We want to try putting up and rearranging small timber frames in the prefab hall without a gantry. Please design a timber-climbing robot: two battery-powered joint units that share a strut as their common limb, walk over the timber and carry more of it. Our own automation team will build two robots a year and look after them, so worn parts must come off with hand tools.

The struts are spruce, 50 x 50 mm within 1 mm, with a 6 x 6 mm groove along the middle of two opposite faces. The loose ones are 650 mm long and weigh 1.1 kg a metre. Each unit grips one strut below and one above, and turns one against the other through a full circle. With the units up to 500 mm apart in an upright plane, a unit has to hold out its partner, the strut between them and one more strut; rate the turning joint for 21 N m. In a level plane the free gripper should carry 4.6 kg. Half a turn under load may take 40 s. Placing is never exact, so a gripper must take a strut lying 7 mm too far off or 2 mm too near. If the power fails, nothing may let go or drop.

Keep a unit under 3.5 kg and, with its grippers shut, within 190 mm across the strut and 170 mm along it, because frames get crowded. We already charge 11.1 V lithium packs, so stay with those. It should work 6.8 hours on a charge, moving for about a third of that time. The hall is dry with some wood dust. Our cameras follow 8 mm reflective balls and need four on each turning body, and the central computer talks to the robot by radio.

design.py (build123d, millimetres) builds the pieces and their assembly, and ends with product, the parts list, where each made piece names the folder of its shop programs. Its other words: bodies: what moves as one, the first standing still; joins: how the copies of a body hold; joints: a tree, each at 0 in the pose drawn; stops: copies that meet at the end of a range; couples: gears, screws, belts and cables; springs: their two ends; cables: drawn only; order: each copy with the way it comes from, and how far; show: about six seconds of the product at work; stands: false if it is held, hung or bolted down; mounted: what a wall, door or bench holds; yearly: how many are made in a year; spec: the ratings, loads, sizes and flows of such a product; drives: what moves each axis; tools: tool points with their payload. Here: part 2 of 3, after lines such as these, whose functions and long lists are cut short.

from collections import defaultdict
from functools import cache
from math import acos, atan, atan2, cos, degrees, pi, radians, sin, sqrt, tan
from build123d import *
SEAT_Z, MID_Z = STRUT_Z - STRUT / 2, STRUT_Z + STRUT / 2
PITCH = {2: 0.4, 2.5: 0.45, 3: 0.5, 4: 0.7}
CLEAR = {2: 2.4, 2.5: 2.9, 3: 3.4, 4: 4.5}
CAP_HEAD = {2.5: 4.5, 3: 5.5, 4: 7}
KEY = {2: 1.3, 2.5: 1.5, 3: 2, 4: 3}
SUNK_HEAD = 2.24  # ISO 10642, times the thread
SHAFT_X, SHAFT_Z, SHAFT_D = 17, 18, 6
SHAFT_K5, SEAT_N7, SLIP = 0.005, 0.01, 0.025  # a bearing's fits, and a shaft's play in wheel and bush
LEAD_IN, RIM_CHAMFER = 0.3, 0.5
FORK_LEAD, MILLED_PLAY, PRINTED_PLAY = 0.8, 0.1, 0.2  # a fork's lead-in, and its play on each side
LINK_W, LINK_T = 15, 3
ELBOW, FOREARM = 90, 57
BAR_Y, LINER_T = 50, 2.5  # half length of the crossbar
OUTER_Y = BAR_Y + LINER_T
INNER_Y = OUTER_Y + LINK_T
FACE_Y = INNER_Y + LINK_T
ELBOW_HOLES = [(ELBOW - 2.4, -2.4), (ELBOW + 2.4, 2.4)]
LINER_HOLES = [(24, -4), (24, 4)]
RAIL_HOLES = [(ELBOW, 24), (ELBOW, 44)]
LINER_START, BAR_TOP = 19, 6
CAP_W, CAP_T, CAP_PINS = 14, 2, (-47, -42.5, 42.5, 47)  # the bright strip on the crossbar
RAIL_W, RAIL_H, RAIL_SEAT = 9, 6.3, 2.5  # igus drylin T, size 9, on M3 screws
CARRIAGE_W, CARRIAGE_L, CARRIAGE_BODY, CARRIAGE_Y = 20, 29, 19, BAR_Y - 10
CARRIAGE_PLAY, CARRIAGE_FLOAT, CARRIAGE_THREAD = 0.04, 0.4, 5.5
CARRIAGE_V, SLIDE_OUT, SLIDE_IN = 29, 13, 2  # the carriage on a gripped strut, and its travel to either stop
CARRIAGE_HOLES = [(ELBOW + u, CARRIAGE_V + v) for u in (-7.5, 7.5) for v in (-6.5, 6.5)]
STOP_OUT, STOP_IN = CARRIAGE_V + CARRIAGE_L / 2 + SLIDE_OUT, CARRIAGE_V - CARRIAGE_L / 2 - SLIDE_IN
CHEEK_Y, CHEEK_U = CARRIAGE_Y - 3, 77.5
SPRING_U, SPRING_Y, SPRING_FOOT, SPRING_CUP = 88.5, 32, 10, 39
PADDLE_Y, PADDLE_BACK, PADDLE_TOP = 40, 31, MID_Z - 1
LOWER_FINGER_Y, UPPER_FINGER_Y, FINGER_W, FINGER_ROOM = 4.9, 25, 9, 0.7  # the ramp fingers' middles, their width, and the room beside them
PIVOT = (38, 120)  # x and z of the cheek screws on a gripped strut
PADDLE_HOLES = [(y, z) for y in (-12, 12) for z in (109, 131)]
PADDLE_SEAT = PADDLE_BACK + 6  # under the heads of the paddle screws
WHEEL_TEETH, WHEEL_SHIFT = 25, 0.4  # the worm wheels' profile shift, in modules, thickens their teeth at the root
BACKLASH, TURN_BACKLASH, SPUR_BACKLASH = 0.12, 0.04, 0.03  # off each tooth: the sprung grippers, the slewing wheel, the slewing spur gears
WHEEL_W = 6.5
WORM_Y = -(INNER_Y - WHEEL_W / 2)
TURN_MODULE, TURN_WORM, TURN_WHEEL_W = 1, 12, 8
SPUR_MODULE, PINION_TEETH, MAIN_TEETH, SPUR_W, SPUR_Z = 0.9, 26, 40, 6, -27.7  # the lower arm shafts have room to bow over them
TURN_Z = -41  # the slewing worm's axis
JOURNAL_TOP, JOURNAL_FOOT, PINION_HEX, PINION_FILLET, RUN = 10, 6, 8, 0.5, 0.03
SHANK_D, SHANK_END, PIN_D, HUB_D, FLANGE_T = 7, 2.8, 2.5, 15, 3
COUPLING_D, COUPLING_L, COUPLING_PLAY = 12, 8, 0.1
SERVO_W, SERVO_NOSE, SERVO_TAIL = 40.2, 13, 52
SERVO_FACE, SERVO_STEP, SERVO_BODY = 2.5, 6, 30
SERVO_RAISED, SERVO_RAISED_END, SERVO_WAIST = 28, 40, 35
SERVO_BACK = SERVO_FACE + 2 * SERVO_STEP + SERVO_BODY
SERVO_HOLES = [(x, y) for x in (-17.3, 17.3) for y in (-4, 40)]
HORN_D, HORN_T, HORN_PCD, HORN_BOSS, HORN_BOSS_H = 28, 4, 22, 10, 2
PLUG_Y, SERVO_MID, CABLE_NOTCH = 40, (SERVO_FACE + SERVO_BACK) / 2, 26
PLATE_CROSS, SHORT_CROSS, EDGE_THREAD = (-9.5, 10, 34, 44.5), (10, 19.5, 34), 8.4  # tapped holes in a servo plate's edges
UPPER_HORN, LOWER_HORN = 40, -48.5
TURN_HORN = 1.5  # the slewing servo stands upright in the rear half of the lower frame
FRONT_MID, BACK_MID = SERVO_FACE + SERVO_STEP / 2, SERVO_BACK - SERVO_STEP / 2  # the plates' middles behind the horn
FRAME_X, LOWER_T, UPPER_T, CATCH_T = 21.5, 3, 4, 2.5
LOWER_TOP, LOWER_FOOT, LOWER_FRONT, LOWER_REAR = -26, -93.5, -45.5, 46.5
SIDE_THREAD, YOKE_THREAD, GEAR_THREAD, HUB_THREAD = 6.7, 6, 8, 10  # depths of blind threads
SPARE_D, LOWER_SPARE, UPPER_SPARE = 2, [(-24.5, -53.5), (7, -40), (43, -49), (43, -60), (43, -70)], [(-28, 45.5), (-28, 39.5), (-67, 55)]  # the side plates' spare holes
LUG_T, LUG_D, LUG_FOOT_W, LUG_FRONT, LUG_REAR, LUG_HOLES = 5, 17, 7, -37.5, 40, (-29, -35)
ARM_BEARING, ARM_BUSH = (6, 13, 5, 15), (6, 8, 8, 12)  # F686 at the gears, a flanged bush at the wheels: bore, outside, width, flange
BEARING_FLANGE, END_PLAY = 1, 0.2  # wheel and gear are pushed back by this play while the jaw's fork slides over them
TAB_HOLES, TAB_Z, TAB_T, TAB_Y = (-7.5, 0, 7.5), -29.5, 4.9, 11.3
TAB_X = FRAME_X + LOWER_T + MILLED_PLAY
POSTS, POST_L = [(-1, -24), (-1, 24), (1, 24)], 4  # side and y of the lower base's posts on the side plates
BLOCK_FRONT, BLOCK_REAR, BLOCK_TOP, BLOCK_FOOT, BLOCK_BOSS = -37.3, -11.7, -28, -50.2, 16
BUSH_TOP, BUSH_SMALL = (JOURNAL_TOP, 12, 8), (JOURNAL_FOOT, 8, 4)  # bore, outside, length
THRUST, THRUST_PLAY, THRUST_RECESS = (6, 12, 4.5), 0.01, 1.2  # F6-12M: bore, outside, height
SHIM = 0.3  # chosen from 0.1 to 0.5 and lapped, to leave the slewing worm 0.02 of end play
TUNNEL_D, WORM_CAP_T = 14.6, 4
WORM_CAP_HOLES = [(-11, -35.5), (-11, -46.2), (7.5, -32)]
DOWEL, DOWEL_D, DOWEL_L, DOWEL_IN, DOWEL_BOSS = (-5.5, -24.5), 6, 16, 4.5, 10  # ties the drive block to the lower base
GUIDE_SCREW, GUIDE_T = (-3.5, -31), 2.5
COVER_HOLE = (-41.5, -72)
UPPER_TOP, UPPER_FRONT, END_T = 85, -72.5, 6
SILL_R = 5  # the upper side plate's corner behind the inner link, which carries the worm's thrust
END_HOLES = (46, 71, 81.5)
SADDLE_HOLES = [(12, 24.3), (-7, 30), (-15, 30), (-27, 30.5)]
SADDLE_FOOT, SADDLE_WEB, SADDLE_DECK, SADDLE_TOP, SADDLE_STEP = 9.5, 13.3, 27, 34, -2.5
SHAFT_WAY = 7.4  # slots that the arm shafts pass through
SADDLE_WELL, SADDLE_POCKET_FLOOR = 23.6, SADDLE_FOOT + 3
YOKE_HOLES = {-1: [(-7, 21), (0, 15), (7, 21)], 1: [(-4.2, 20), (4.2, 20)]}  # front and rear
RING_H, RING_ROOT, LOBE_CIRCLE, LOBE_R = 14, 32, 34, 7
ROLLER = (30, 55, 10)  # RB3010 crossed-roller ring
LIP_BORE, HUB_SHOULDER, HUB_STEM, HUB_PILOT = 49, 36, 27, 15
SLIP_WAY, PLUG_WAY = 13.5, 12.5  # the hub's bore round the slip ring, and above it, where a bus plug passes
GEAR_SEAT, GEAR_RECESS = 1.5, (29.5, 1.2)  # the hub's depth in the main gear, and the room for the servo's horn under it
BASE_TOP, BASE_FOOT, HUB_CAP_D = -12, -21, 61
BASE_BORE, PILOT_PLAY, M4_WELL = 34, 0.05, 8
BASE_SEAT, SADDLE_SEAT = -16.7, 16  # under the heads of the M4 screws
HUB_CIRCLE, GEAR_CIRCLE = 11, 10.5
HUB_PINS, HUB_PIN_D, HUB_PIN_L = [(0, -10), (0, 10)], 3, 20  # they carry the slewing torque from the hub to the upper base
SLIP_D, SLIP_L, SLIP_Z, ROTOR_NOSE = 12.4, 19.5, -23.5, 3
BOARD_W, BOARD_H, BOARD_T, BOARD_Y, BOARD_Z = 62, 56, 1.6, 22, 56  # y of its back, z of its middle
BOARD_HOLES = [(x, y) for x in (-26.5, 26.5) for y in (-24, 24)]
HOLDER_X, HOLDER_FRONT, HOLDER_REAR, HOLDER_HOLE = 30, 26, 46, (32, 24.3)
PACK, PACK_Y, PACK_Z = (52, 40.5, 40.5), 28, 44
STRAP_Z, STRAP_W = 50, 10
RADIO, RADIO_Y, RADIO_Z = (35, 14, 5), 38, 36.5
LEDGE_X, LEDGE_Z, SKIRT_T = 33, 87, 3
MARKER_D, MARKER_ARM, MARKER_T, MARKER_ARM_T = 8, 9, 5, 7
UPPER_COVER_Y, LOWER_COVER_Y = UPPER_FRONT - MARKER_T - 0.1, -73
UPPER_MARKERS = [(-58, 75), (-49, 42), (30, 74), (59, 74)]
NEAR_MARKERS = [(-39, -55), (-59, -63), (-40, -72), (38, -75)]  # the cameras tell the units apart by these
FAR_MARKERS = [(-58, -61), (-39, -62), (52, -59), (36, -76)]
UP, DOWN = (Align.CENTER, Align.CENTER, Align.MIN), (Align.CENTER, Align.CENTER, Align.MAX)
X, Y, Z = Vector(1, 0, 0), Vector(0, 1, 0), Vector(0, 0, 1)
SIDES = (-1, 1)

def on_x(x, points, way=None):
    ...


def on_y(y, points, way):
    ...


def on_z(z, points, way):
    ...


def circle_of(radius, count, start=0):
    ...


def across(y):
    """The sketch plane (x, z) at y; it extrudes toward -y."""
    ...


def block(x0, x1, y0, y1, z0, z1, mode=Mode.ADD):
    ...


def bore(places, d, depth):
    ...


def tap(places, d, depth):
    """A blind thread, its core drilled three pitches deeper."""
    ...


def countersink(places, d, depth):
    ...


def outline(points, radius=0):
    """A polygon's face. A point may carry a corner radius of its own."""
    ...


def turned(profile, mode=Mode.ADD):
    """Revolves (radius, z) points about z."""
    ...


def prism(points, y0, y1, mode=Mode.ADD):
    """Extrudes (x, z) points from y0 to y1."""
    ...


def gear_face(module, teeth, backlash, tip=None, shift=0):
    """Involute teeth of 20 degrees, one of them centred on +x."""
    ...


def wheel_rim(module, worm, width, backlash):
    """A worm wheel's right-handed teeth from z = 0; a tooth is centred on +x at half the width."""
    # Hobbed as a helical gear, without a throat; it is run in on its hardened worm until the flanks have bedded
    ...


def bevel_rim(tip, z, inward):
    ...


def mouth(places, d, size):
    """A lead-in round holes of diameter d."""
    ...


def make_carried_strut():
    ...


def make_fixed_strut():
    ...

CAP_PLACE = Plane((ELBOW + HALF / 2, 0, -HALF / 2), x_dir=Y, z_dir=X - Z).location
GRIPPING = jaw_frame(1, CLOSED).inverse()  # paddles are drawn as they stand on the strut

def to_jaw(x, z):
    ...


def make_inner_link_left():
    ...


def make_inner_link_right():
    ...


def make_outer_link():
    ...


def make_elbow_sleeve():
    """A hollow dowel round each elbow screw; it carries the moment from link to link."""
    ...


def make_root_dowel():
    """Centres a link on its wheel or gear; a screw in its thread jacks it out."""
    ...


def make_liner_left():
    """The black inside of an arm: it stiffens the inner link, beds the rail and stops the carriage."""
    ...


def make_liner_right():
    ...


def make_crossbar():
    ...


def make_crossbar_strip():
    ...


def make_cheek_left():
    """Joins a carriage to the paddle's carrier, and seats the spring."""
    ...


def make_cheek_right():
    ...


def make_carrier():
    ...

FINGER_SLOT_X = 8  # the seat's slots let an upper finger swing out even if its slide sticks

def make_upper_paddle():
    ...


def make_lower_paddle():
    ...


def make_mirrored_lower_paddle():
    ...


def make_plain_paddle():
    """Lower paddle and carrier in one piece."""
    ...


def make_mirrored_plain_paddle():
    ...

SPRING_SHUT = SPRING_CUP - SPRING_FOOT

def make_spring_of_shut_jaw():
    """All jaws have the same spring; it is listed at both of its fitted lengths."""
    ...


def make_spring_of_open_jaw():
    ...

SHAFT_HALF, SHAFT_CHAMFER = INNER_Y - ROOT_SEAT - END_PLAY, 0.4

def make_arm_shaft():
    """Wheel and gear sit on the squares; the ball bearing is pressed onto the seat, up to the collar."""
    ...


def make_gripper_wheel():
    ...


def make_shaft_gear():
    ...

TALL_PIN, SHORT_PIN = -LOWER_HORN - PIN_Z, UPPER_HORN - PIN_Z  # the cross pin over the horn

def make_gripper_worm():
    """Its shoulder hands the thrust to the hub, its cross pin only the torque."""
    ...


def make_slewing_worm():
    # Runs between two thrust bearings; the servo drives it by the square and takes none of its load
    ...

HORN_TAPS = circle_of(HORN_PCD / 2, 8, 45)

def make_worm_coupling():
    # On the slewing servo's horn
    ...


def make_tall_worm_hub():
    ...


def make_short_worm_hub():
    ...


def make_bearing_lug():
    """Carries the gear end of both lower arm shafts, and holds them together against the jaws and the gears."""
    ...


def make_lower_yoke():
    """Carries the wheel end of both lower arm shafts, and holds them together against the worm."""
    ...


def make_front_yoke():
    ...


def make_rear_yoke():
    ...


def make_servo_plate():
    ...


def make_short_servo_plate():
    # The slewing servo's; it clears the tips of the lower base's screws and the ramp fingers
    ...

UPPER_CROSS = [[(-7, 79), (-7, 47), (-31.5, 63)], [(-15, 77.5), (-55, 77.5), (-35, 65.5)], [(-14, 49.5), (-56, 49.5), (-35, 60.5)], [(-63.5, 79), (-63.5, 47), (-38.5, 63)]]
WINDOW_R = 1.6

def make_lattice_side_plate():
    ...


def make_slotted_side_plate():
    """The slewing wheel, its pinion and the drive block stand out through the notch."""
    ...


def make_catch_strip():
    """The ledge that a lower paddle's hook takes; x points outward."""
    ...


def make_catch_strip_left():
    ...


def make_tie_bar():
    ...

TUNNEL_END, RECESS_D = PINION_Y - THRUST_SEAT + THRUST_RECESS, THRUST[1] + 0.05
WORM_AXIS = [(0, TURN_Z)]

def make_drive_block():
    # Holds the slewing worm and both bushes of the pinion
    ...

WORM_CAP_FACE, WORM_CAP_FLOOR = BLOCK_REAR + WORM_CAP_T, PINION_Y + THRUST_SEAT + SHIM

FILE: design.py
def make_worm_cap():
    # Closes the drive block behind the worm
    shape = [(-14.7, BLOCK_FOOT), (7, BLOCK_FOOT), (9.5, TURN_Z), (9.5, -36.5, 3.2), (11.7, -34), (11.7, BLOCK_TOP), (-14.7, BLOCK_TOP)]
    recess = THRUST_RECESS + SHIM
    with BuildPart() as cap:
        extrude(across(WORM_CAP_FACE) * outline(shape, 2), amount=WORM_CAP_T, dir=-Y)
        with Locations(*on_y(BLOCK_REAR, WORM_AXIS, -1)):
            Cylinder((TUNNEL_D - PILOT_PLAY) / 2, BLOCK_REAR - WORM_CAP_FLOOR + recess, align=UP)
        bore(on_y(WORM_CAP_FLOOR - recess, WORM_AXIS, -1), RECESS_D, recess)
        bore(on_y(WORM_CAP_FACE, WORM_AXIS, 1), BUSH_SMALL[1], WORM_CAP_FACE - WORM_CAP_FLOOR)
        countersink(on_y(WORM_CAP_FACE, WORM_CAP_HOLES, 1), 3, WORM_CAP_T)
        bore(on_y(WORM_CAP_FACE, [GUIDE_SCREW], 1), 2.5, WORM_CAP_T)
    return cap.part


def make_cable_guide():
    # A slit stand that holds the slip ring still in the turning hub, and an open hook that its lead is laid into
    tube, sole, rear = SLIP_D / 2 - 1, SPUR_Z + GEAR_RECESS[1] + 0.4, TURN_HORN - FLANGE_T - 0.7
    top, foot, eye = sole - 1, TURN_Z + COUPLING_D / 2 + 0.6, -11
    with BuildPart() as guide:
        with Locations((0, 0, sole)):
            Cylinder(tube, SLIP_Z - sole, align=UP)
        block(0, 3.4, -tube, rear, top, SLIP_Z)
        bore(on_z(SLIP_Z, [(0, 0)], 1), tube, SLIP_Z - top)
        block(-tube, 0, -tube, 0, sole, SLIP_Z, Mode.SUBTRACT)
        block(0, 3.4, WORM_CAP_FACE, rear, foot + 2, top)
        block(eye, 3.4, WORM_CAP_FACE, WORM_CAP_FACE + GUIDE_T, foot, top)
        block(eye, eye + 2, WORM_CAP_FACE, rear, foot, top - 2)
        block(eye, eye + 2, WORM_CAP_FACE + GUIDE_T, rear - 1.2, foot + 1.5, top, Mode.SUBTRACT)
        countersink(on_y(WORM_CAP_FACE + GUIDE_T, [GUIDE_SCREW], 1), 2.5, GUIDE_T)
    return guide.part


# The back plate's screws stand on both sides of the worm's thrust, and clamp metal to metal under the seat's skirt.
BACK_SUNK = [(WORM_Y + y, UPPER_HORN + BACK_MID) for y in PLATE_CROSS[:3]]
END_LOW, END_RAISED, SKIRT_FRONT = [(UPPER_FRONT + END_T / 2, z) for z in END_HOLES]
SKIRT_REAR = (WORM_Y + CABLE_NOTCH, END_HOLES[-1])
UPPER_SILL = UPPER_HORN + 1.5


def upper_sunk(side):
    """The countersunk M2.5 of an upper side plate; on the right, a marker arm lies over the end plate's middle screw."""
    return [(WORM_Y + y, UPPER_HORN + FRONT_MID) for y in PLATE_CROSS[1:]] + BACK_SUNK + [END_LOW] + [END_RAISED] * (side > 0)


def upper_side(side):
    outside = side * (FRAME_X + UPPER_T)
    with BuildPart() as plate:
        with BuildSketch(Plane.YZ.offset(side * FRAME_X)):
            add(outline([(17, 19), (17, 28), (-1, 28, 2), (-1, UPPER_TOP), (UPPER_FRONT, UPPER_TOP), (UPPER_FRONT, UPPER_SILL), (-36, UPPER_SILL, SILL_R), (-36, 32), (-30, 25.5), (-11, 19)]))
            for window in UPPER_CROSS:
                add(outline(window, WINDOW_R), mode=Mode.SUBTRACT)
        extrude(amount=side * UPPER_T)
        countersink(on_x(outside, upper_sunk(side)), 2.5, UPPER_T)
        countersink(on_x(outside, SADDLE_HOLES), 3, UPPER_T)
        bore(on_x(outside, [SKIRT_FRONT, END_RAISED]), CLEAR[2.5], UPPER_T)
        bore(on_x(outside, [SKIRT_REAR]), 2.5, UPPER_T)
        bore(on_x(outside, UPPER_SPARE), SPARE_D, UPPER_T)
    return plate.part


def make_upper_side_plate_right():
    return upper_side(1)


def make_upper_side_plate_left():
    return upper_side(-1)


def make_end_plate():
    with BuildPart() as plate:
        block(-FRAME_X, FRAME_X, 0, END_T, UPPER_SILL, UPPER_TOP)
        prism([(x, z, 4) for x, z in ((-12, 48), (12, 48), (12, 79), (-12, 79))], 0, END_T, Mode.SUBTRACT)
        for side in SIDES:
            tap(on_x(side * FRAME_X, [(END_T / 2, z) for z in END_HOLES]), 2.5, SIDE_THREAD)
    return plate.part


# ================================================================ slewing ring
LOBES = circle_of(LOBE_CIRCLE, 6, 90)
HUB_HOLES, GEAR_HOLES = circle_of(HUB_CIRCLE, 4, 45), circle_of(GEAR_CIRCLE, 6)
ROLLER_Z, ROLLER_SEAT, ROLLER_JOURNAL = ROLLER[2] / 2, ROLLER[1] - SEAT_N7, ROLLER[0] + SHAFT_K5
CLAMP_GAP = 0.2  # lets the screws clamp either ring of the bearing, which may be 0.1 narrow
CLAMP_TOP = -RING_H / 2 - CLAMP_GAP


def hexagon(corner):
    """The outline round the six lobes."""
    return outline(circle_of(LOBE_CIRCLE + corner / cos(radians(30)), 6, 90), corner)


def make_lobed_ring():
    with BuildPart() as ring:
        with BuildSketch() as shape:
            Circle(RING_ROOT)
            with Locations(*LOBES):
                Circle(LOBE_R)
            fillet(shape.vertices().filter_by(lambda v: abs(Vector(v).length - RING_ROOT) < 0.01 and abs(v.Y) > 1), 3.2)
            Circle(LIP_BORE / 2, mode=Mode.SUBTRACT)
        extrude(amount=RING_H / 2, both=True)
        bore(on_z(-RING_H / 2, [(0, 0)], -1), ROLLER_SEAT, RING_H / 2 + ROLLER_Z)
        chamfer(ring.edges().filter_by(GeomType.CIRCLE).filter_by(lambda e: abs(e.radius - ROLLER_SEAT / 2) < 0.001).sort_by(Axis.Z)[0], LEAD_IN)
        tap(on_z(-RING_H / 2, LOBES, -1), 4, 8)
    return ring.part


def make_clamp_ring():
    with BuildPart() as ring:
        extrude(Plane.XY.offset(BASE_TOP) * hexagon(6), amount=CLAMP_TOP - BASE_TOP)
        with Locations((0, 0, CLAMP_TOP)):
            Cylinder((ROLLER[1] - PILOT_PLAY) / 2, -ROLLER_Z - CLAMP_TOP, align=UP)
        chamfer(ring.edges().sort_by(Axis.Z)[-1], LEAD_IN)
        bore(on_z(-ROLLER_Z, [(0, 0)], 1), LIP_BORE, -ROLLER_Z - BASE_TOP)
        bore(on_z(CLAMP_TOP, LOBES, 1), CLEAR[4], CLAMP_TOP - BASE_TOP)
    return ring.part


TAB_FOOT, BOSS_FOOT = TAB_Z - 4, BLOCK_TOP + 0.3


def make_lower_base():
    """It stands on the side plates with two shoulders and three posts, which take the tilting moment off its screws."""
    with BuildPart() as base:
        extrude(Plane.XY.offset(BASE_FOOT) * hexagon(6), amount=BASE_TOP - BASE_FOOT)
        with Locations((0, 0, BASE_TOP)):
            Cylinder((LIP_BORE - PILOT_PLAY) / 2, 1.5, align=UP)
        chamfer(base.edges().sort_by(Axis.Z)[-1], LEAD_IN)
        bore(on_z(BASE_TOP + 1.5, [(0, 0)], 1), BASE_BORE, 11)
        for side in SIDES:
            block(side * (SHAFT_X - SHAFT_WAY / 2), side * (SHAFT_X + SHAFT_WAY / 2), -50, 50, BASE_FOOT, SHAFT_WAY / 2 - SHAFT_Z, Mode.SUBTRACT)
            tab = [(TAB_X, BASE_FOOT), (TAB_X, TAB_FOOT + FORK_LEAD), (TAB_X + FORK_LEAD, TAB_FOOT), (TAB_X + TAB_T, TAB_FOOT), (TAB_X + TAB_T, BASE_FOOT)]
            prism([(side * x, z) for x, z in tab], -TAB_Y, TAB_Y)
            shoulder = [(TAB_X, -TAB_Y), (TAB_X, TAB_Y), (FRAME_X, TAB_Y - 2), (FRAME_X, 2 - TAB_Y)]
            extrude(Plane.XY.offset(LOWER_TOP) * outline([(side * x, y) for x, y in shoulder]), amount=BASE_FOOT - LOWER_TOP, dir=Z)
            countersink(on_x(side * (TAB_X + TAB_T), [(y, TAB_Z) for y in TAB_HOLES]), 3, TAB_T)
        for side, y in POSTS:
            block(side * FRAME_X, side * (FRAME_X + LOWER_T), y - POST_L / 2, y + POST_L / 2, LOWER_TOP, BASE_FOOT)
        with Locations((*DOWEL, BOSS_FOOT)):
            Cylinder(DOWEL_BOSS / 2, BASE_FOOT - BOSS_FOOT, align=UP)
        bore(on_z(BASE_FOOT, LOBES, -1), CLEAR[4], BASE_TOP - BASE_FOOT)
        bore(on_z(BASE_FOOT, LOBES, -1), M4_WELL, BASE_SEAT - BASE_FOOT)
        bore(on_z(BOSS_FOOT, [DOWEL], -1), DOWEL_D + PILOT_PLAY, DOWEL_L - DOWEL_IN + 0.5)
        mouth(on_z(BOSS_FOOT, [DOWEL], -1), DOWEL_D + PILOT_PLAY, RIM_CHAMFER)
    return base.part


GEAR_FACE, HUB_TOP, HUB_END, SLIP_ROOF = SPUR_Z + SPUR_W - GEAR_SEAT, ROLLER_Z - CLAMP_GAP, 13, SLIP_Z + SLIP_L + 2
HUB_BELOW = [(HUB_STEM / 2 - 0.31, GEAR_FACE), (HUB_STEM / 2 - 0.01, GEAR_FACE + 0.3), (HUB_STEM / 2 - 0.01, -ROLLER_Z - 3), (HUB_SHOULDER / 2, -ROLLER_Z - 3)]
HUB_ABOVE = [(HUB_SHOULDER / 2, -ROLLER_Z), (ROLLER_JOURNAL / 2, -ROLLER_Z), (ROLLER_JOURNAL / 2, HUB_TOP - 0.5), (ROLLER[0] / 2 - 0.5, HUB_TOP), (HUB_PILOT / 2 - 0.01, HUB_TOP), (HUB_PILOT / 2 - 0.01, HUB_END - 0.3), (HUB_PILOT / 2 - 0.31, HUB_END)]
HUB_PIN_DEPTH = HUB_TOP - SADDLE_SEAT + HUB_PIN_L + 1


def make_main_hub():
    # Turns in the crossed-roller ring, with the main gear below and the upper body above
    with BuildPart() as hub:
        turned([(SLIP_WAY / 2, GEAR_FACE), *HUB_BELOW, *HUB_ABOVE, (PLUG_WAY / 2, HUB_END), (PLUG_WAY / 2, SLIP_ROOF), (SLIP_WAY / 2, SLIP_ROOF)])
        bore(on_z(HUB_TOP, HUB_PINS, 1), HUB_PIN_D, HUB_PIN_DEPTH)
        tap(on_z(HUB_TOP, HUB_HOLES, 1), 4, HUB_THREAD)
        tap(on_z(GEAR_FACE, GEAR_HOLES, -1), 3, GEAR_THREAD)
    return hub.part


HUB_CAP = [(HUB_SHOULDER / 2, ROLLER_Z), (HUB_SHOULDER / 2, RING_H / 2 + 0.5), (HUB_CAP_D / 2, RING_H / 2 + 0.5), (HUB_CAP_D / 2, SADDLE_FOOT)]


def make_hub_cap():
    with BuildPart() as cap:
        turned([(HUB_PILOT / 2, ROLLER_Z), *HUB_CAP, (HUB_PILOT / 2, SADDLE_FOOT)])
        bore(on_z(SADDLE_FOOT, HUB_HOLES, 1), CLEAR[4], SADDLE_FOOT - ROLLER_Z)
        bore(on_z(SADDLE_FOOT, HUB_PINS, 1), HUB_PIN_D, SADDLE_FOOT - ROLLER_Z)
    return cap.part


def make_upper_base():
    """A flange on the hub, a web between the arm shafts, and a saddle for side plates and battery holder."""
    low, high = SHAFT_Z - SHAFT_WAY / 2, SHAFT_Z + SHAFT_WAY / 2
    with BuildPart() as base:
        block(-SADDLE_WEB, SADDLE_WEB, LUG_FRONT, LUG_REAR, SADDLE_FOOT, high)
        block(-FRAME_X, FRAME_X, LUG_FRONT, LUG_REAR, SADDLE_FOOT, low)
        block(-FRAME_X, FRAME_X, LUG_FRONT, LUG_REAR, high, SADDLE_DECK)
        block(-FRAME_X, FRAME_X, LUG_FRONT, SADDLE_STEP, SADDLE_DECK, SADDLE_TOP)
        for y0, y1, top in ((-27, -14, SADDLE_TOP), (14, 28, SADDLE_DECK)):  # lightening
            extrude(Plane.XY.offset(top) * outline([(-10, y0), (10, y0), (10, y1), (-10, y1)], 4.5), amount=SADDLE_POCKET_FLOOR - top, mode=Mode.SUBTRACT)
        bore(on_z(SADDLE_TOP, [(0, 0)], 1), HUB_PILOT, SADDLE_TOP - SADDLE_FOOT)
        bore(on_z(SADDLE_TOP, HUB_HOLES, 1), CLEAR[4], SADDLE_TOP - SADDLE_FOOT)
        bore(on_z(SADDLE_TOP, HUB_PINS, 1), HUB_PIN_D, SADDLE_TOP - SADDLE_FOOT)
        with BuildSketch(Plane.XY.offset(SADDLE_SEAT)):
            RectangleRounded(SADDLE_WELL, SADDLE_WELL, 4.2)
        extrude(amount=SADDLE_TOP - SADDLE_SEAT, mode=Mode.SUBTRACT)
        for side, end in zip(SIDES, (LUG_FRONT, LUG_REAR)):
            tap(on_x(side * FRAME_X, SADDLE_HOLES), 3, 6.8)
            tap(on_x(side * FRAME_X, [HOLDER_HOLE]), 3, 8.3)
            tap(on_y(end, YOKE_HOLES[side], side), 3, YOKE_THREAD)
    return base.part


MAIN_TIP, PINION_TIP = SPUR_MODULE * (MAIN_TEETH + 2), SPUR_MODULE * (PINION_TEETH + 2)


def make_main_gear():
    # Centred on the hub's stem, and screwed under it
    with BuildPart() as gear:
        extrude(gear_face(SPUR_MODULE, MAIN_TEETH, SPUR_BACKLASH), amount=SPUR_W)
        bevel_rim(MAIN_TIP, 0, 1)
        bore(on_z(0, [(0, 0)], -1), SLIP_WAY, SPUR_W)
        bore(on_z(0, [(0, 0)], -1), *GEAR_RECESS)
        bore(on_z(SPUR_W, [(0, 0)], 1), HUB_STEM, GEAR_SEAT)
        countersink(on_z(GEAR_RECESS[1], GEAR_HOLES, -1), 3, SPUR_W)
    return gear.part


HEX_TOP, HEX_FOOT, PINION_FOOT = TURN_Z + TURN_WHEEL_W / 2 - SPUR_Z, TURN_Z - TURN_WHEEL_W / 2 - SPUR_Z, BLOCK_FOOT + 0.2 - SPUR_Z


def make_pinion_shaft():
    # Runs in two bushes, with the slewing wheel on the hexagon between them
    top = (JOURNAL_TOP - RUN) / 2
    with BuildPart() as pinion:
        extrude(gear_face(SPUR_MODULE, PINION_TEETH, SPUR_BACKLASH), amount=SPUR_W)
        bevel_rim(PINION_TIP, SPUR_W, -1)
        turned([(0, HEX_TOP), (top, HEX_TOP), (top, 0, PINION_FILLET), (top + 1, 0), (top + 1, 1), (0, 1)])
        with BuildSketch(Plane.XY.offset(HEX_FOOT)):
            RegularPolygon((PINION_HEX - RUN) / 2, 6, major_radius=False)
        extrude(amount=TURN_WHEEL_W)
        Cylinder((JOURNAL_FOOT - RUN) / 2, -PINION_FOOT, align=DOWN)
        chamfer(pinion.edges().sort_by(Axis.Z)[0], SHAFT_CHAMFER)
    return pinion.part


def make_slewing_wheel():
    with BuildPart() as wheel:
        add(wheel_rim(TURN_MODULE, TURN_WORM, TURN_WHEEL_W, TURN_BACKLASH))
        with BuildSketch():
            RegularPolygon(PINION_HEX / 2, 6, major_radius=False)
        extrude(amount=TURN_WHEEL_W, mode=Mode.SUBTRACT)
    return wheel.part


# ================================================================ covers, holder and board
def marker_arms(arms):
    """Round-ended bars between pairs of (x, z) points."""
    with BuildSketch(mode=Mode.PRIVATE) as shape:
        for a, b in arms:
            SlotCenterPoint(((a[0] + b[0]) / 2, (a[1] + b[1]) / 2), b, MARKER_ARM)
    return shape.sketch


SKIRT_X, SKIRT_FOOT, SKIRT_END = FRAME_X + UPPER_T + PRINTED_PLAY, 77.5, -8


def make_strut_seat():
    """The upper strut's bed with its ledges for the hooks, and the front cover with the marker arms."""
    plates, front = FRAME_X + UPPER_T, UPPER_COVER_Y + MARKER_T
    half = [(SKIRT_X + SKIRT_T, UPPER_TOP), (SKIRT_X + SKIRT_T, LEDGE_Z), (LEDGE_X, LEDGE_Z), (LEDGE_X, 89.7), (24.7, SEAT_Z)]
    m = UPPER_MARKERS
    arms = marker_arms([((-24, 58.5), m[0]), ((-24, 54), m[1]), ((12, 59), m[2]), (m[2], m[3])])
    with BuildPart() as seat:
        prism(half + [(-x, z) for x, z in reversed(half)], UPPER_COVER_Y, HOLDER_REAR)
        for y0, y1 in ((-64, -33), (-17, 17)):  # lightening
            block(-18, 18, y0, y1, UPPER_TOP, SEAT_Z - 4, Mode.SUBTRACT)
        with BuildSketch(across(front)) as face:
            add(outline([(-15, UPPER_SILL - 0.5), (15, UPPER_SILL - 0.5), (15, UPPER_TOP), (-15, UPPER_TOP)]))
            add(arms)
            add(outline([(-14, 49.5), (-26, 50), (-26, 63), (-14, 63)]))
            fillet(face.vertices().filter_by(lambda v: abs(abs(v.X) - 15) < 0.01 and 45 < v.Y < 70), 3)
        extrude(amount=MARKER_T)
        with BuildSketch(across(UPPER_COVER_Y + MARKER_ARM_T)):  # the arms are thicker beside the frame
            add(arms)
            Rectangle(2 * plates + 0.6, 2 * MID_Z, mode=Mode.SUBTRACT)
        extrude(amount=MARKER_ARM_T - MARKER_T)
        block(plates + 0.3, SKIRT_X + SKIRT_T, front, front + 6, 69, UPPER_TOP)
        bore(on_y(UPPER_COVER_Y, m, -1), 4, MARKER_T)
        for side in SIDES:
            skirt = [(SKIRT_X, front), (SKIRT_X, SKIRT_END - FORK_LEAD), (SKIRT_X + FORK_LEAD, SKIRT_END), (SKIRT_X + SKIRT_T, SKIRT_END), (SKIRT_X + SKIRT_T, front)]
            extrude(Plane.XY.offset(SKIRT_FOOT) * outline([(side * x, y) for x, y in skirt]), amount=UPPER_TOP - SKIRT_FOOT, dir=Z)
            with BuildSketch(Plane.YZ.offset(side * SKIRT_X)):
                with Locations(*[(y, SKIRT_FOOT) for y, _ in BACK_SUNK[1:]]):
                    SlotOverall(14, 6, rotation=90)
            extrude(amount=side * SKIRT_T, mode=Mode.SUBTRACT)
            bore(on_x(side * (SKIRT_X + SKIRT_T), [SKIRT_FRONT, SKIRT_REAR]), CLEAR[2.5], SKIRT_T)
            for y in (-UPPER_FINGER_Y, UPPER_FINGER_Y):
                block(side * FINGER_SLOT_X, side * LEDGE_X, y - FINGER_W / 2 - FINGER_ROOM, y + FINGER_W / 2 + FINGER_ROOM, UPPER_TOP, SEAT_Z, Mode.SUBTRACT)
    return seat.part


def servo_plan(room=0):
    """A servo's outline, with its bevelled nose."""
    x, nose = SERVO_W / 2 + room, -SERVO_NOSE - room
    return outline([(-x, SERVO_TAIL), (-x, nose + 5), (5 - x, nose), (x - 5, nose), (x, nose + 5), (x, SERVO_TAIL)])


def lower_cover(markers, arms, web):
    """Slides over the lower gripper servo's nose; its tongues lie in the servo's waist."""
    top, foot = LOWER_HORN - SERVO_FACE - SERVO_STEP - 0.2, -84
    with BuildPart() as cover:
        with BuildSketch(across(LOWER_COVER_Y + MARKER_ARM_T)):
            add(marker_arms(arms))
            add(outline(web))
        extrude(amount=MARKER_ARM_T)
        block(-22.5, 22.5, LOWER_COVER_Y, LOWER_FRONT - 1, foot, top)
        extrude(Pos(0, WORM_Y, foot) * servo_plan(0.3), amount=top - foot, mode=Mode.SUBTRACT)
        bore(on_y(LOWER_COVER_Y, markers, -1), 4, MARKER_T)
        for side in SIDES:
            block(side * (SERVO_WAIST / 2 + 0.3), side * FRAME_X, -58, COVER_HOLE[0] + 4.5, COVER_HOLE[1] - 8.5, COVER_HOLE[1] + 8.5)
            bore(on_x(side * FRAME_X, [COVER_HOLE]), 3.5, 4)
    return cover.part


def make_near_cover():
    m = NEAR_MARKERS
    return lower_cover(m, [((-24, -69), m[0]), (m[2], m[1]), ((-20, -72), m[2]), ((20, m[3][1]), m[3])], [(-20, -64), (-36, -62), (-36, -72), (-20, -78)])


def make_far_cover():
    m = FAR_MARKERS
    return lower_cover(m, [((-20, -63), m[0]), ((20, m[3][1]), m[3]), ((24, -73), m[2])], [(20, -66), (34, -66), (34, -76), (20, -76)])


BOARD_SCREWS = [(x, BOARD_Z + y) for x, y in BOARD_HOLES]


def make_battery_holder():
    foot, leg, arch = HOLDER_HOLE[1] - 4.3, FRAME_X + PRINTED_PLAY, HOLDER_HOLE[0] + 5
    flank = [(HOLDER_FRONT, foot), (arch, foot), (arch, RADIO_Z - 2, 7), (HOLDER_REAR, RADIO_Z - 2), (HOLDER_REAR, UPPER_TOP), (HOLDER_FRONT, UPPER_TOP)]
    fork = [(leg + FORK_LEAD, foot), (leg, foot + FORK_LEAD), (leg, SADDLE_DECK)]
    with BuildPart() as holder:
        extrude(Plane.YZ * outline(flank), amount=HOLDER_X, both=True)
        prism(fork + [(-x, z) for x, z in reversed(fork)], HOLDER_FRONT, HOLDER_REAR, Mode.SUBTRACT)
        block(-PACK[0] / 2 - 0.3, PACK[0] / 2 + 0.3, PACK_Y, HOLDER_REAR, PACK_Z, UPPER_TOP, Mode.SUBTRACT)
        block(-RADIO[0] / 2 - 1, RADIO[0] / 2 + 1, HOLDER_FRONT, HOLDER_REAR, RADIO_Z, PACK_Z - 2, Mode.SUBTRACT)
        with Locations(*on_y(HOLDER_FRONT, BOARD_SCREWS, -1)):
            Cylinder(3.4, HOLDER_FRONT - BOARD_Y, align=UP)
        bore(on_y(BOARD_Y, BOARD_SCREWS, -1), 3.5, 5)
        for side in SIDES:
            countersink(on_x(side * HOLDER_X, [HOLDER_HOLE]), 3, HOLDER_X - FRAME_X)
    return holder.part


def make_control_board():
    with BuildPart() as board:
        with BuildSketch():
            RectangleRounded(BOARD_W, BOARD_H, 2)
            with Locations(*BOARD_HOLES):
                Circle(2.7 / 2, mode=Mode.SUBTRACT)
        extrude(amount=BOARD_T)
    return board.part


# ================================================================ bought parts
def socket(z, d):
    extrude(Plane.XY.offset(z) * outline(circle_of(KEY[d] / sqrt(3), 6)), amount=-0.4 * d, mode=Mode.SUBTRACT)


def make_screw(standard, d, length):
    r, tip = d / 2, [(0, -length), (0.38 * d, -length), (d / 2, 0.12 * d - length)]
    with BuildPart() as screw:
        if standard == "ISO4762":
            turned([*tip, (r, 0), (CAP_HEAD[d] / 2, 0), (CAP_HEAD[d] / 2, d), (0, d)])
            socket(d, d)
        elif standard == "ISO10642":
            turned([*tip, (r, -r * (SUNK_HEAD - 1)), (r * SUNK_HEAD, 0), (0, 0)])
            socket(0, d)
        elif standard == "ISO7380":
            turned([*tip, (r, 0), (0.94 * d, 0), (0.94 * d, 0.15 * d), (0.4 * d, 0.55 * d), (0, 0.55 * d)])
            socket(0.55 * d, d)
        else:  # ISO 1207 cheese head
            turned([*tip, (r, 0), (2.75, 0), (2.75, 2, 0.4), (0, 2)])
            block(-3, 3, -0.4, 0.4, 1.1, 2, Mode.SUBTRACT)
    return screw.part


def make_sleeve(inside, outside, length, align=UP):
    with BuildPart() as sleeve:
        Cylinder(outside / 2, length, align=align)
        Cylinder(inside / 2, length, align=align, mode=Mode.SUBTRACT)
    return sleeve.part


def make_pin(d, length):
    with BuildPart() as pin:
        Cylinder(d / 2, length, align=UP)
        chamfer(pin.edges().filter_by(GeomType.CIRCLE), d / 10)
    return pin.part


def make_outer_ring(bearing):
    """A flanged bearing's outer ring; z = 0 is the face that the flange lies on."""
    inside, outside, width, flange = bearing
    race = inside / 2 + 1.15
    with BuildPart() as ring:
        turned([(race, BEARING_FLANGE - width), (outside / 2, BEARING_FLANGE - width), (outside / 2, 0), (flange / 2, 0), (flange / 2, BEARING_FLANGE), (race, BEARING_FLANGE)])
    return ring.part


def make_inner_ring(bearing):
    inside, _, width, _ = bearing
    with BuildPart() as ring:
        turned([(inside / 2 + r, BEARING_FLANGE - z) for r, z in ((0, width), (1.1, width), (1.1, 0), (0, 0))])
    return ring.part


def make_flanged_bush(bush):
    """z = 0 is the face that the flange lies on."""
    inside, outside, length, flange = bush
    with BuildPart() as part:
        turned([(inside / 2, BEARING_FLANGE - length), (outside / 2, BEARING_FLANGE - length), (outside / 2, 0), (flange / 2, 0), (flange / 2, BEARING_FLANGE), (inside / 2, BEARING_FLANGE)])
    return part.part

def make_servo_case():
    front, back = -SERVO_FACE - SERVO_STEP, SERVO_STEP - SERVO_BACK
    middle = (front + back) / 2
    with BuildPart() as case:
        extrude(Plane.XY.offset(back) * servo_plan(), amount=SERVO_BODY)
        raised = outline([(-SERVO_RAISED / 2, -SERVO_NOSE), (SERVO_RAISED / 2, -SERVO_NOSE), (SERVO_RAISED / 2, SERVO_RAISED_END), (-SERVO_RAISED / 2, SERVO_RAISED_END)], 3.5)
        extrude(Plane.XY.offset(-SERVO_BACK) * raised, amount=SERVO_BACK - SERVO_FACE)
        bore(on_z(0, [(0, 0)], 1), HORN_D + 0.6, HORN_T + 0.2)
        bore(on_z(0, [(0, 0)], 1), 10.06, 16)
        for side in SIDES:
            block(side * SERVO_WAIST / 2, side * SERVO_W, -SERVO_NOSE, SERVO_TAIL, middle - 9, middle + 9, Mode.SUBTRACT)
            block(side * (SERVO_WAIST / 2 - 6), side * SERVO_W, PLUG_Y - 2.5, PLUG_Y + 2.5, middle - 5, middle + 5, Mode.SUBTRACT)  # bus socket
        bore(on_z(front, SERVO_HOLES, 1) + on_z(back, SERVO_HOLES, -1), 2.5, 5.5)
    return case.part


def make_servo_horn():
    with BuildPart() as horn:
        turned([(0, -15.9), (5, -15.9), (5, -HORN_T), (HORN_D / 2, -HORN_T), (HORN_D / 2, 0), (HORN_BOSS / 2, 0), (HORN_BOSS / 2, HORN_BOSS_H), (0, HORN_BOSS_H)])
        bore(on_z(0, HORN_TAPS, 1), 2.5, HORN_T)
    return horn.part


def make_servo_plug():
    with BuildPart() as plug:
        block(-5, 5, -2.5, 2.5, -6, 1)
    return plug.part


def rail_section(room=0, lift=0):
    """room widens it, and lift lets it rise and fall."""
    half = [(RAIL_W / 2 + room, 0), (RAIL_W / 2 + room, -2.7 - lift), (3.5 + room, -3.2 - lift), (3.5 + room, -4.2 + lift), (RAIL_W / 2 + room, -4.7 + lift), (RAIL_W / 2 + room, -RAIL_H - lift)]
    return outline(half + [(-x, y) for x, y in reversed(half)])


RAIL_FROM, RAIL_TO = BAR_TOP + 0.3, STOP_OUT - 0.3


def make_rail():
    """It stands on y = 0, and runs along z."""
    holes = [(0, v) for _, v in RAIL_HOLES]
    with BuildPart() as rail:
        extrude(Plane.XY.offset(RAIL_FROM) * rail_section(), amount=RAIL_TO - RAIL_FROM)
        bore(on_y(-RAIL_H, holes, -1), 3.5, RAIL_H)
        bore(on_y(-RAIL_H, holes, -1), 6, RAIL_H - RAIL_SEAT)
    return rail.part


CARRIAGE_TAPS = [(u - ELBOW, v - CARRIAGE_V) for u, v in CARRIAGE_HOLES]


def make_carriage(lift):
    with BuildPart() as carriage:
        block(-CARRIAGE_W / 2, CARRIAGE_W / 2, -10, -2, -CARRIAGE_BODY / 2, CARRIAGE_BODY / 2)
        block(-8.5, 8.5, -9, -2, -CARRIAGE_L / 2, CARRIAGE_L / 2)
        extrude(rail_section(CARRIAGE_PLAY, lift), amount=CARRIAGE_L, both=True, mode=Mode.SUBTRACT)
        bore(on_y(-10, CARRIAGE_TAPS, -1), 2, 8)
        for x, z in CARRIAGE_TAPS:
            block(0.75 * x, 1.5 * x, CARRIAGE_THREAD - 10, -2, z - 2, z + 2, Mode.SUBTRACT)
    return carriage.part


def make_marker():
    with BuildPart() as marker:
        with Locations((0, 0, 3.3)):
            Sphere(MARKER_D / 2)
        split(bisect_by=Plane.XY)
        Cylinder(1.5, 3.5, align=DOWN)
    return marker.part


def make_slip_ring():
    with BuildPart() as ring:
        Cylinder(SLIP_D / 2, SLIP_L, align=UP)
        Cylinder(2.53, 2, align=UP, mode=Mode.SUBTRACT)
        with Locations((0, 0, 2)):
            Cylinder(4.03, 6, align=UP, mode=Mode.SUBTRACT)
    return ring.part


def make_slip_ring_rotor():
    with BuildPart() as rotor:
        turned([(0, -ROTOR_NOSE), (2.5, -ROTOR_NOSE), (2.5, 2.05), (4, 2.05), (4, 7.95), (0, 7.95)])
    return rotor.part


def make_pack():
    with BuildPart() as pack:
        Box(*PACK, align=(Align.CENTER, Align.MIN, Align.MIN))
        fillet(pack.edges().filter_by(Axis.Z), 2)
    return pack.part


def make_strap():
    """A hook-and-loop strap round holder and pack."""
    def loop(out):
        half = [(HOLDER_X + out, HOLDER_FRONT - out, out), (HOLDER_X + out, HOLDER_REAR + 0.1 * out), (PACK[0] / 2 + out, PACK_Y + PACK[1] + out, 1 + out)]
        return outline(half + [(-p[0], *p[1:]) for p in reversed(half)])

    with BuildPart() as strap:
        extrude(loop(0.8), amount=STRAP_W)
        extrude(loop(0), amount=STRAP_W, mode=Mode.SUBTRACT)
    return strap.part


def make_radio():
    with BuildPart() as radio:
        Box(*RADIO, align=UP)
    return radio.part


# ================================================================ the list of pieces
ALU, HARD_ALU, STEEL, GEAR_STEEL, NYLON = "aluminium 6061-T6", "aluminium 7075-T6", "alloy steel 42CrMo4", "case-hardening steel 16MnCr5", "PA12"
BRIGHT, BLACK = "aluminium", "#26272b plastic"
pieces, makers = {}, {}


def made(name, maker, material, finish, **more):
    pieces[name] = {"folder": maker.__name__.removeprefix("make_"), "material": material, "finish": finish, **more}
    makers[name] = maker


def bought(name, what, maker, *sizes, **more):
    pieces[name] = {"bought": what, **more}
    makers[name] = lambda: maker(*sizes)


def threads(places, d, depth, male=False):
    return [{"male": male, "d": d, "pitch": PITCH[d], "from": list(p.position), "to": list((p * Pos(0, 0, -depth)).position)} for p in places]


made("Fixed strut", make_fixed_strut, "spruce", "spruce")
made("Carried strut", make_carried_strut, "spruce", "spruce")
for name, maker in {"Inner link left": make_inner_link_left, "Inner link right": make_inner_link_right, "Outer link": make_outer_link,
                    "Upper side plate right": make_upper_side_plate_right, "Upper side plate left": make_upper_side_plate_left}.items():
    made(name, maker, HARD_ALU, BRIGHT)
for name, maker in {"Crossbar strip": make_crossbar_strip, "Bearing lug": make_bearing_lug, "Lower yoke": make_lower_yoke, "Front yoke": make_front_yoke, "Rear yoke": make_rear_yoke, "Servo plate": make_servo_plate,
                    "Short servo plate": make_short_servo_plate, "Lattice side plate": make_lattice_side_plate, "Slotted side plate": make_slotted_side_plate, "Catch strip right": make_catch_strip, "Catch strip left": make_catch_strip_left,
                    "Tie bar": make_tie_bar, "Drive block": make_drive_block, "Worm cap": make_worm_cap,
                    "End plate": make_end_plate, "Lobed ring": make_lobed_ring, "Lower base": make_lower_base, "Upper base": make_upper_base}.items():
    made(name, maker, ALU, BRIGHT)
made("Clamp ring", make_clamp_ring, ALU, "black anodised")
made("Hub cap", make_hub_cap, ALU, "black anodised")
made("Main hub", make_main_hub, HARD_ALU, BRIGHT)
made("Tall worm hub", make_tall_worm_hub, HARD_ALU, BRIGHT)
made("Short worm hub", make_short_worm_hub, HARD_ALU, BRIGHT)
made("Worm coupling", make_worm_coupling, HARD_ALU, BRIGHT)
made("Arm shaft", make_arm_shaft, STEEL, "steel")
made("Gripper wheel", make_gripper_wheel, "phosphor bronze", "brass")
made("Shaft gear", make_shaft_gear, STEEL, "blackened steel")
made("Slewing wheel", make_slewing_wheel, "phosphor bronze", "bronze")
made("Main gear", make_main_gear, GEAR_STEEL, "steel")
made("Pinion shaft", make_pinion_shaft, GEAR_STEEL, "steel")
for name, maker in {"Gripper worm": make_gripper_worm, "Slewing worm": make_slewing_worm, "Elbow sleeve": make_elbow_sleeve, "Root dowel": make_root_dowel}.items():
    made(name, maker, STEEL, "steel")
for name, maker in {"Liner left": make_liner_left, "Liner right": make_liner_right, "Crossbar": make_crossbar, "Cheek left": make_cheek_left, "Cheek right": make_cheek_right,
                    "Paddle carrier": make_carrier, "Upper jaw paddle": make_upper_paddle, "Lower jaw paddle": make_lower_paddle, "Plain jaw paddle": make_plain_paddle,
                    "Lower jaw paddle mirrored": make_mirrored_lower_paddle, "Plain jaw paddle mirrored": make_mirrored_plain_paddle,
                    "Strut seat": make_strut_seat, "Near cover": make_near_cover, "Far cover": make_far_cover, "Battery holder": make_battery_holder, "Cable guide": make_cable_guide}.items():
    made(name, maker, NYLON, BLACK)
made("Spring of shut jaw", make_spring_of_shut_jaw, "spring steel", "steel")
made("Spring of open jaw", make_spring_of_open_jaw, "spring steel", "steel")
made("Control board", make_control_board, "FR4", "#0e2148 plastic")

SERVO = "Dynamixel MX-106T bus servo 12 V 5.2 A, 8.4 N m stall, 45 rpm, 225:1, with 12-bit magnetic encoder"
SERVO_TAPS = on_z(-SERVO_FACE - SERVO_STEP, SERVO_HOLES, 1) + on_z(SERVO_STEP - SERVO_BACK, SERVO_HOLES, -1)
bought("Servo", SERVO, make_servo_case, finish="black plastic", material="PA6-GF30", grams=145, threads=threads(SERVO_TAPS, 2.5, 5.5))
bought("Servo horn", SERVO, make_servo_horn, finish=BRIGHT, material=HARD_ALU, grams=10, threads=threads(on_z(0, HORN_TAPS, 1), 2.5, HORN_T))
bought("Servo plug", "Molex Mini-SPOX keyed plug, 3 ways, 3 A", make_servo_plug, finish="white plastic", material="PA6", grams=0.4)
RACE = {"finish": "steel", "material": "bearing steel 100Cr6"}
bought("Arm bearing outer ring", "flanged ball bearing F686ZZ 6x13x5", make_outer_ring, ARM_BEARING, grams=2.1, **RACE)
bought("Arm bearing inner ring", "flanged ball bearing F686ZZ 6x13x5", make_inner_ring, ARM_BEARING, grams=0.9, **RACE)
HOUSING_RING = 1.45  # of a thrust bearing's height; its shaft ring is drawn with the balls
bought("Thrust bearing housing ring", "thrust ball bearing F6-12M 6x12x4.5", make_sleeve, THRUST[0] + 0.2, THRUST[1], HOUSING_RING, grams=0.8, **RACE)
bought("Thrust bearing shaft ring", "thrust ball bearing F6-12M 6x12x4.5", make_sleeve, THRUST[0], THRUST[1] - 0.2, THRUST[2] - HOUSING_RING, grams=1.3, **RACE)
bought("Worm shim", "shim ring DIN 988 6x12x0.3", make_sleeve, THRUST[0] + 0.1, THRUST[1], SHIM, finish="steel", material="spring steel")
bought("Slewing bearing outer ring", "crossed roller bearing RB3010 30x55x10, sealed", make_sleeve, 42, ROLLER[1], ROLLER[2], grams=70, **RACE)
bought("Slewing bearing inner ring", "crossed roller bearing RB3010 30x55x10, sealed", make_sleeve, ROLLER[0], 41.9, ROLLER[2], grams=50, **RACE)
BUSH = {"finish": "steel", "material": "steel DC01"}  # wrapped bushes to ISO 3547, drawn at their fitted sizes
bought("Arm bush", "flanged plain bush 6x8x8, steel-backed PTFE", make_flanged_bush, ARM_BUSH, **BUSH)
bought("Pinion bush", "plain bush 10x12x8, steel-backed PTFE", make_sleeve, *BUSH_TOP, **BUSH)
bought("Small bush", "plain bush 6x8x4, steel-backed PTFE", make_sleeve, *BUSH_SMALL, **BUSH)
bought("Rail", "igus drylin T rail TS-04-09, size 9, 50 long", make_rail, finish="black anodised", material="aluminium 6063-T6", grams=6)
# with the chain held out level, a carriage takes over twice its rated moment.
CARRIAGE = {"finish": "#a9bcc6 paint", "material": "zinc", "grams": 17, "threads": threads(on_y(-10, CARRIAGE_TAPS, -1), 2, CARRIAGE_THREAD)}
bought("Carriage", "igus drylin T carriage TW-04-09, size 9", make_carriage, CARRIAGE_PLAY, **CARRIAGE)
# One carriage of each jaw floats toward its rail, and takes up the scatter of the printed widths between the rails
bought("Floating carriage", "igus drylin T floating carriage TW-04-09-LLZ, size 9", make_carriage, CARRIAGE_FLOAT, **CARRIAGE)
bought("Marker ball", "reflective marker ball 8 mm with M3 stud", make_marker, finish="#a8acb4 plastic", material="PA6", grams=0.6, threads=threads([Pos()], 3, 3.5, True))
bought("Slip ring", "capsule slip ring 12.4 mm, 6 ways of 2 A", make_slip_ring, finish="black plastic", material="PC", grams=7)
bought("Slip ring rotor", "capsule slip ring 12.4 mm, 6 ways of 2 A", make_slip_ring_rotor, finish="black plastic", material="PC", grams=1)
bought("Battery", "lithium-polymer battery 3S 11.1 V 3.5 Ah with protection board and thermistor", make_pack, finish="#ddd8b8 plastic", material="PET", grams=202)
bought("Battery strap", "hook-and-loop strap 10 mm", make_strap, finish="#1e1f22 plastic", material="fabric", grams=2, flexible=True)
bought("Radio", "Bluetooth serial radio module BT-410, 5 V", make_radio, finish="black plastic", material="ABS", grams=4)
SPRING_PIN = {"finish": "blackened steel", "material": "spring steel"}  # drawn as squeezed into their holes
bought("Cross pin", "slotted spring pin ISO 8752 2.5x14", make_sleeve, PIN_D - 1, PIN_D, 14, **SPRING_PIN)
bought("Strip pin", "slotted spring pin ISO 8752 2x6", make_sleeve, 1.2, 2, 6, **SPRING_PIN)
bought("Hub pin", "slotted spring pin ISO 8752 3x20", make_sleeve, HUB_PIN_D - 1.2, HUB_PIN_D, HUB_PIN_L, **SPRING_PIN)
bought("Dowel", "hardened dowel pin ISO 8734 6x16", make_pin, DOWEL_D, DOWEL_L, **RACE)
for d, length in ((3, 6), (3, 4), (2.5, 3), (2.5, 4)):
    bought(f"Insert M{d}x{length}", f"INSERT M{d}x{length}", make_sleeve, d, d + 1, length, DOWN)
LOCKED = ", thread lock"  # of medium strength, on every screw; socket screws are of class 10.9 or better
for word, standard, sizes in (("Sunk screw", "ISO10642", ((2, 8), (2.5, 5), (2.5, 6), (2.5, 8), (2.5, 10), (3, 8), (3, 10), (3, 12), (3, 16))),
                              ("Cap screw", "ISO4762", ((2.5, 6), (2.5, 8), (2.5, 12), (3, 8), (3, 10), (4, 16), (4, 20))), ("Button screw", "ISO7380", ((2.5, 8),))):
    for d, length in sizes:
        bought(f"{word} M{d}x{length}{LOCKED}", f"{standard} M{d}x{length}", make_screw, standard, d, length, finish="zinc steel")
for length in (8, 16):
    bought(f"Slotted screw M3x{length}{LOCKED}", f"ISO 1207 slotted cheese head screw M3x{length}, A2", make_screw, "ISO1207", 3, length, finish="steel", material="stainless steel 304", threads=threads([Pos()], 3, length, True))


# ================================================================ assembly
places, bodies = defaultdict(list), defaultdict(list)
order, joins, joints, couples, stops, springs, drives, cables = [], [], [], [], [], [], [], []
# All gears are greased with lithium EP2. A polished, hardened worm on bronze then has a friction of 0.1 to 0.12: it yields about 40%, and still locks.
RATED, SERVO_SPEED, WORM_YIELD = 1.7, 270, 0.4  # N m (a fifth of stall), degrees a second, and a worm's efficiency
TURN_RATIO = WHEEL_TEETH * MAIN_TEETH / PINION_TEETH


def point(place, x=0, y=0, z=0):
    return [round(v, 4) for v in (place * Pos(x, y, z)).position]


def way(place, vector=Z):
    return [round(v, 6) for v in (place * Pos(vector)).position - place.position]


def put(name, body, place):
    places[name].append(place)
    bodies[body].append(f"{name}-{len(places[name])}")
    return bodies[body][-1]


class Bench:
    """The steps of one group. Places and ways are given in its frame."""

    def __init__(self, name, body, frame):
        self.name, self.body, self.frame, self.steps = name, body, frame, []

    def step(self, names, side, travel=40, **more):
        self.steps.append({"put": names, "from": way(self.frame, side), "travel": travel, **more} if self.steps else {"put": names})

    def fit(self, name, place=Pos(), side=Z, travel=40, body=None, **more):
        copy = put(name, body or self.body, self.frame * place)
        self.step([copy], side, travel, **more)
        return copy

    def drive(self, name, spots, body=None):
        """Screws, pins or inserts that go in along their axis, all from one side."""
        names = [put(name, body or self.body, self.frame * place) for place in spots]
        self.step(names, Vector(way(spots[0])), 22)
        return names

    def screw(self, name, spots, body=None):
        self.drive(name + LOCKED, spots, body)

    def press(self, name, place, side, host):
        joins.append([self.fit(name, place, side, 25), host, "press"])

    def pair(self, fixed, turning, body, side):
        """The two parts of a bought unit, each as its name and place; the second turns with body."""
        names = [put(fixed[0], self.body, self.frame * fixed[1]), put(turning[0], body, self.frame * turning[1])]
        self.step(names, side, 30)
        return names

    def inserts(self, name, spots, host):
        joins.extend([copy, host, "press"] for copy in self.drive(name, spots))  # inserts are knurled and melted in

    def take(self, group, side, travel=80):
        order.append({"group": group.name, "steps": group.steps})
        self.step([f"@{group.name}"], side, travel)


def hinge(name, on, moves, place, axis=Z, **more):
    joints.append({"name": name, "type": "hinge", "on": on, "moves": moves, "at": point(place), "axis": way(place, axis), **more})


def meshing(worm, wheel):
    """How far a worm is turned to mesh with its wheel, and its turns for a turn about the wheel's z."""
    seen = worm.inverse() * wheel
    centre, tooth = seen.position, Vector(way(seen, X))
    toward = Vector(-centre.X, -centre.Y).normalized()
    return degrees(atan2(centre.Y, centre.X) - WHEEL_TEETH * atan2(tooth.Z, tooth.dot(toward))), -WHEEL_TEETH * round(Vector(way(seen)).cross(toward).Z)


def servo_bench(name, body, frame, spin, plugs, plates=("Servo plate", "Servo plate")):
    """A servo between its plates, with its horn turned by spin. Gives the bench, and the copies of case and horn."""
    bench = Bench(name, body, frame)
    case, horn = bench.pair(("Servo", Pos()), ("Servo horn", spin), name, Z)
    for piece, flip, depth in zip(plates, (Pos(), Rot(0, 180, 0)), (FRONT_MID, BACK_MID)):
        plate = Pos(0, 0, -depth) * flip
        bench.fit(piece, plate, Vector(way(flip)))
        bench.screw("Sunk screw M2.5x10", [plate * s for s in on_z(SERVO_STEP / 2, SERVO_HOLES, 1)])
    for side in plugs:
        bench.press("Servo plug", Pos(side * SERVO_WAIST / 2, PLUG_Y, -SERVO_MID) * Rot(0, side * 90, 0), X * side, case)  # a friction latch
    hinge(name, body, name, frame)
    return bench, [case, horn]


def gripper_drive(name, body, frame, hub, wheel, plugs):
    """A servo with hub and worm on its horn. Gives the bench, the servo's copies, the worm, and its turns for one of the wheel."""
    # the servo's own bearing takes this worm's thrust, 1.5 kN at the rated torque and far over its rating.
    pin = TALL_PIN if hub == "Tall worm hub" else SHORT_PIN
    angle, ratio = meshing(frame * Pos(0, 0, pin), wheel)
    spin = Rot(0, 0, angle)
    bench, servo = servo_bench(name, body, frame, spin, plugs)
    spindle = Bench(f"{name} spindle", name, frame * spin)
    hub = spindle.fit(hub)
    worm = spindle.fit("Gripper worm", Pos(0, 0, pin))
    cross_pin = spindle.fit("Cross pin", Pos(-7, 0, pin) * Rot(0, 90, 0), X, 20)
    joins.extend([[cross_pin, hub, "press"], [cross_pin, worm, "press"]])
    bench.take(spindle, Z, 20)
    bench.screw("Cap screw M2.5x6", [spin * s for s in on_z(FLANGE_T, HORN_TAPS, 1)], name)
    return bench, servo, worm, ratio


def build_jaw(name, frame, paddle, out, notch):
    """A jaw with its sprung paddle; out is how far the slide stands out from its place on a strut."""
    sliding, slid = f"{name} paddle", Pos(0, 0, out)
    shoe = Bench(f"{name} shoe", sliding, frame * slid * GRIPPING)
    plain = paddle.startswith("Plain")
    carrier = shoe.fit(paddle if plain else "Paddle carrier")
    for side in SIDES:
        shoe.inserts("Insert M3x6", on_y(side * CHEEK_Y, [PIVOT], side), carrier)
    if not plain:
        pad = Bench(f"{name} pad", sliding, shoe.frame)
        pad.inserts("Insert M3x4", on_x(PADDLE_BACK, PADDLE_HOLES), pad.fit(paddle))
        shoe.take(pad, -X, 40)
        shoe.screw("Cap screw M3x10", on_x(PADDLE_SEAT, PADDLE_HOLES))
    jaw = Bench(name, name, frame)
    jaw.take(shoe, Z)
    ends, links = [], {}
    for side, hand in ((1, "left"), (-1, "right")):
        rail = Pos(ELBOW, side * BAR_Y, 0) * Rot(0, 0, 90 - 90 * side)
        cheek = Bench(f"{name} cheek {hand}", sliding, frame * slid)
        carriage = cheek.fit("Carriage" if side > 0 else "Floating carriage", rail * Pos(0, 0, CARRIAGE_V))
        cheek.fit(f"Cheek {hand}", side=-Y * side)
        cheek.screw("Sunk screw M2x8", on_y(side * CHEEK_Y, CARRIAGE_HOLES, -side))
        jaw.take(cheek, Y * side, 30)
        jaw.screw("Slotted screw M3x8", [slid * s for s in on_y(side * CARRIAGE_Y, [to_jaw(*PIVOT)], side)], sliding)
        arm = Bench(f"{name} arm {hand}", name, frame)
        liner = arm.fit(f"Liner {hand}")
        arm.fit("Outer link", Pos(0, side * (OUTER_Y + LINK_T / 2), 0), Y * side)
        arm.fit("Rail", rail, -Y * side)
        arm.screw("Cap screw M3x8", on_y(side * (BAR_Y - RAIL_SEAT), RAIL_HOLES, -side))
        links[side] = arm.fit(f"Inner link {hand}", Pos(0, side * INNER_Y, 0), Y * side)
        arm.drive("Elbow sleeve", on_y(side * (OUTER_Y + 0.1), ELBOW_HOLES, side))
        arm.screw("Cap screw M2.5x8", on_y(side * BAR_Y, LINER_HOLES, -side))
        jaw.take(arm, Z, 110)
        ends.append((carriage, liner))
    for side in SIDES:
        seat = Pos(SPRING_U, side * SPRING_Y, SPRING_FOOT)
        spring = jaw.fit("Spring of open jaw" if out else "Spring of shut jaw", seat, -Z, 70)
        springs.append({"copy": spring, "from": [name, point(frame * seat)], "to": [sliding, point(frame * seat, z=SPRING_SHUT + out)]})
    bar = Bench(f"{name} crossbar", name, frame)
    crossbar = bar.fit("Crossbar")
    for side in SIDES:
        bar.inserts("Insert M3x6", on_y(side * BAR_Y, ELBOW_HOLES, side), crossbar)
    strip = bar.fit("Crossbar strip", CAP_PLACE * Rot(0, 0, 90 - 90 * notch), Vector(way(CAP_PLACE)))
    joins.append([strip, crossbar, "glue"])
    joins.extend([pin, strip, "press"] for pin in bar.drive("Strip pin", [CAP_PLACE * Pos(x, 0, CAP_T - 6) for x in CAP_PINS]))
    jaw.take(bar, -Z, 40)
    for side in SIDES:
        jaw.screw("Slotted screw M3x16", [s * Rot(0, 0, 35 + 70 * k) for k, s in enumerate(on_y(side * FACE_Y, ELBOW_HOLES, side))])
    joints.append({"name": f"{name} slide", "type": "slide", "on": name, "moves": sliding, "at": point(frame, ELBOW, 0, CARRIAGE_V + out), "axis": way(frame), "range": [-SLIDE_IN - out, SLIDE_OUT - out]})
    stops.append({"joint": f"{name} slide", "at": SLIDE_OUT - out, "between": list(ends[0])})
    stops.append({"joint": f"{name} slide", "at": -SLIDE_IN - out, "between": [ends[0][0], crossbar]})
    return jaw, links


def wheel_frame(side, angle):
    """The two wheels of one worm stand half a tooth apart."""
    return Plane((side * SHAFT_X, -INNER_Y, SHAFT_Z), x_dir=(cos(radians(angle)), 0, side * sin(radians(angle))), z_dir=Y).location


def wheel_middle(angle):
    return wheel_frame(1, angle) * Pos(0, 0, WHEEL_W / 2)
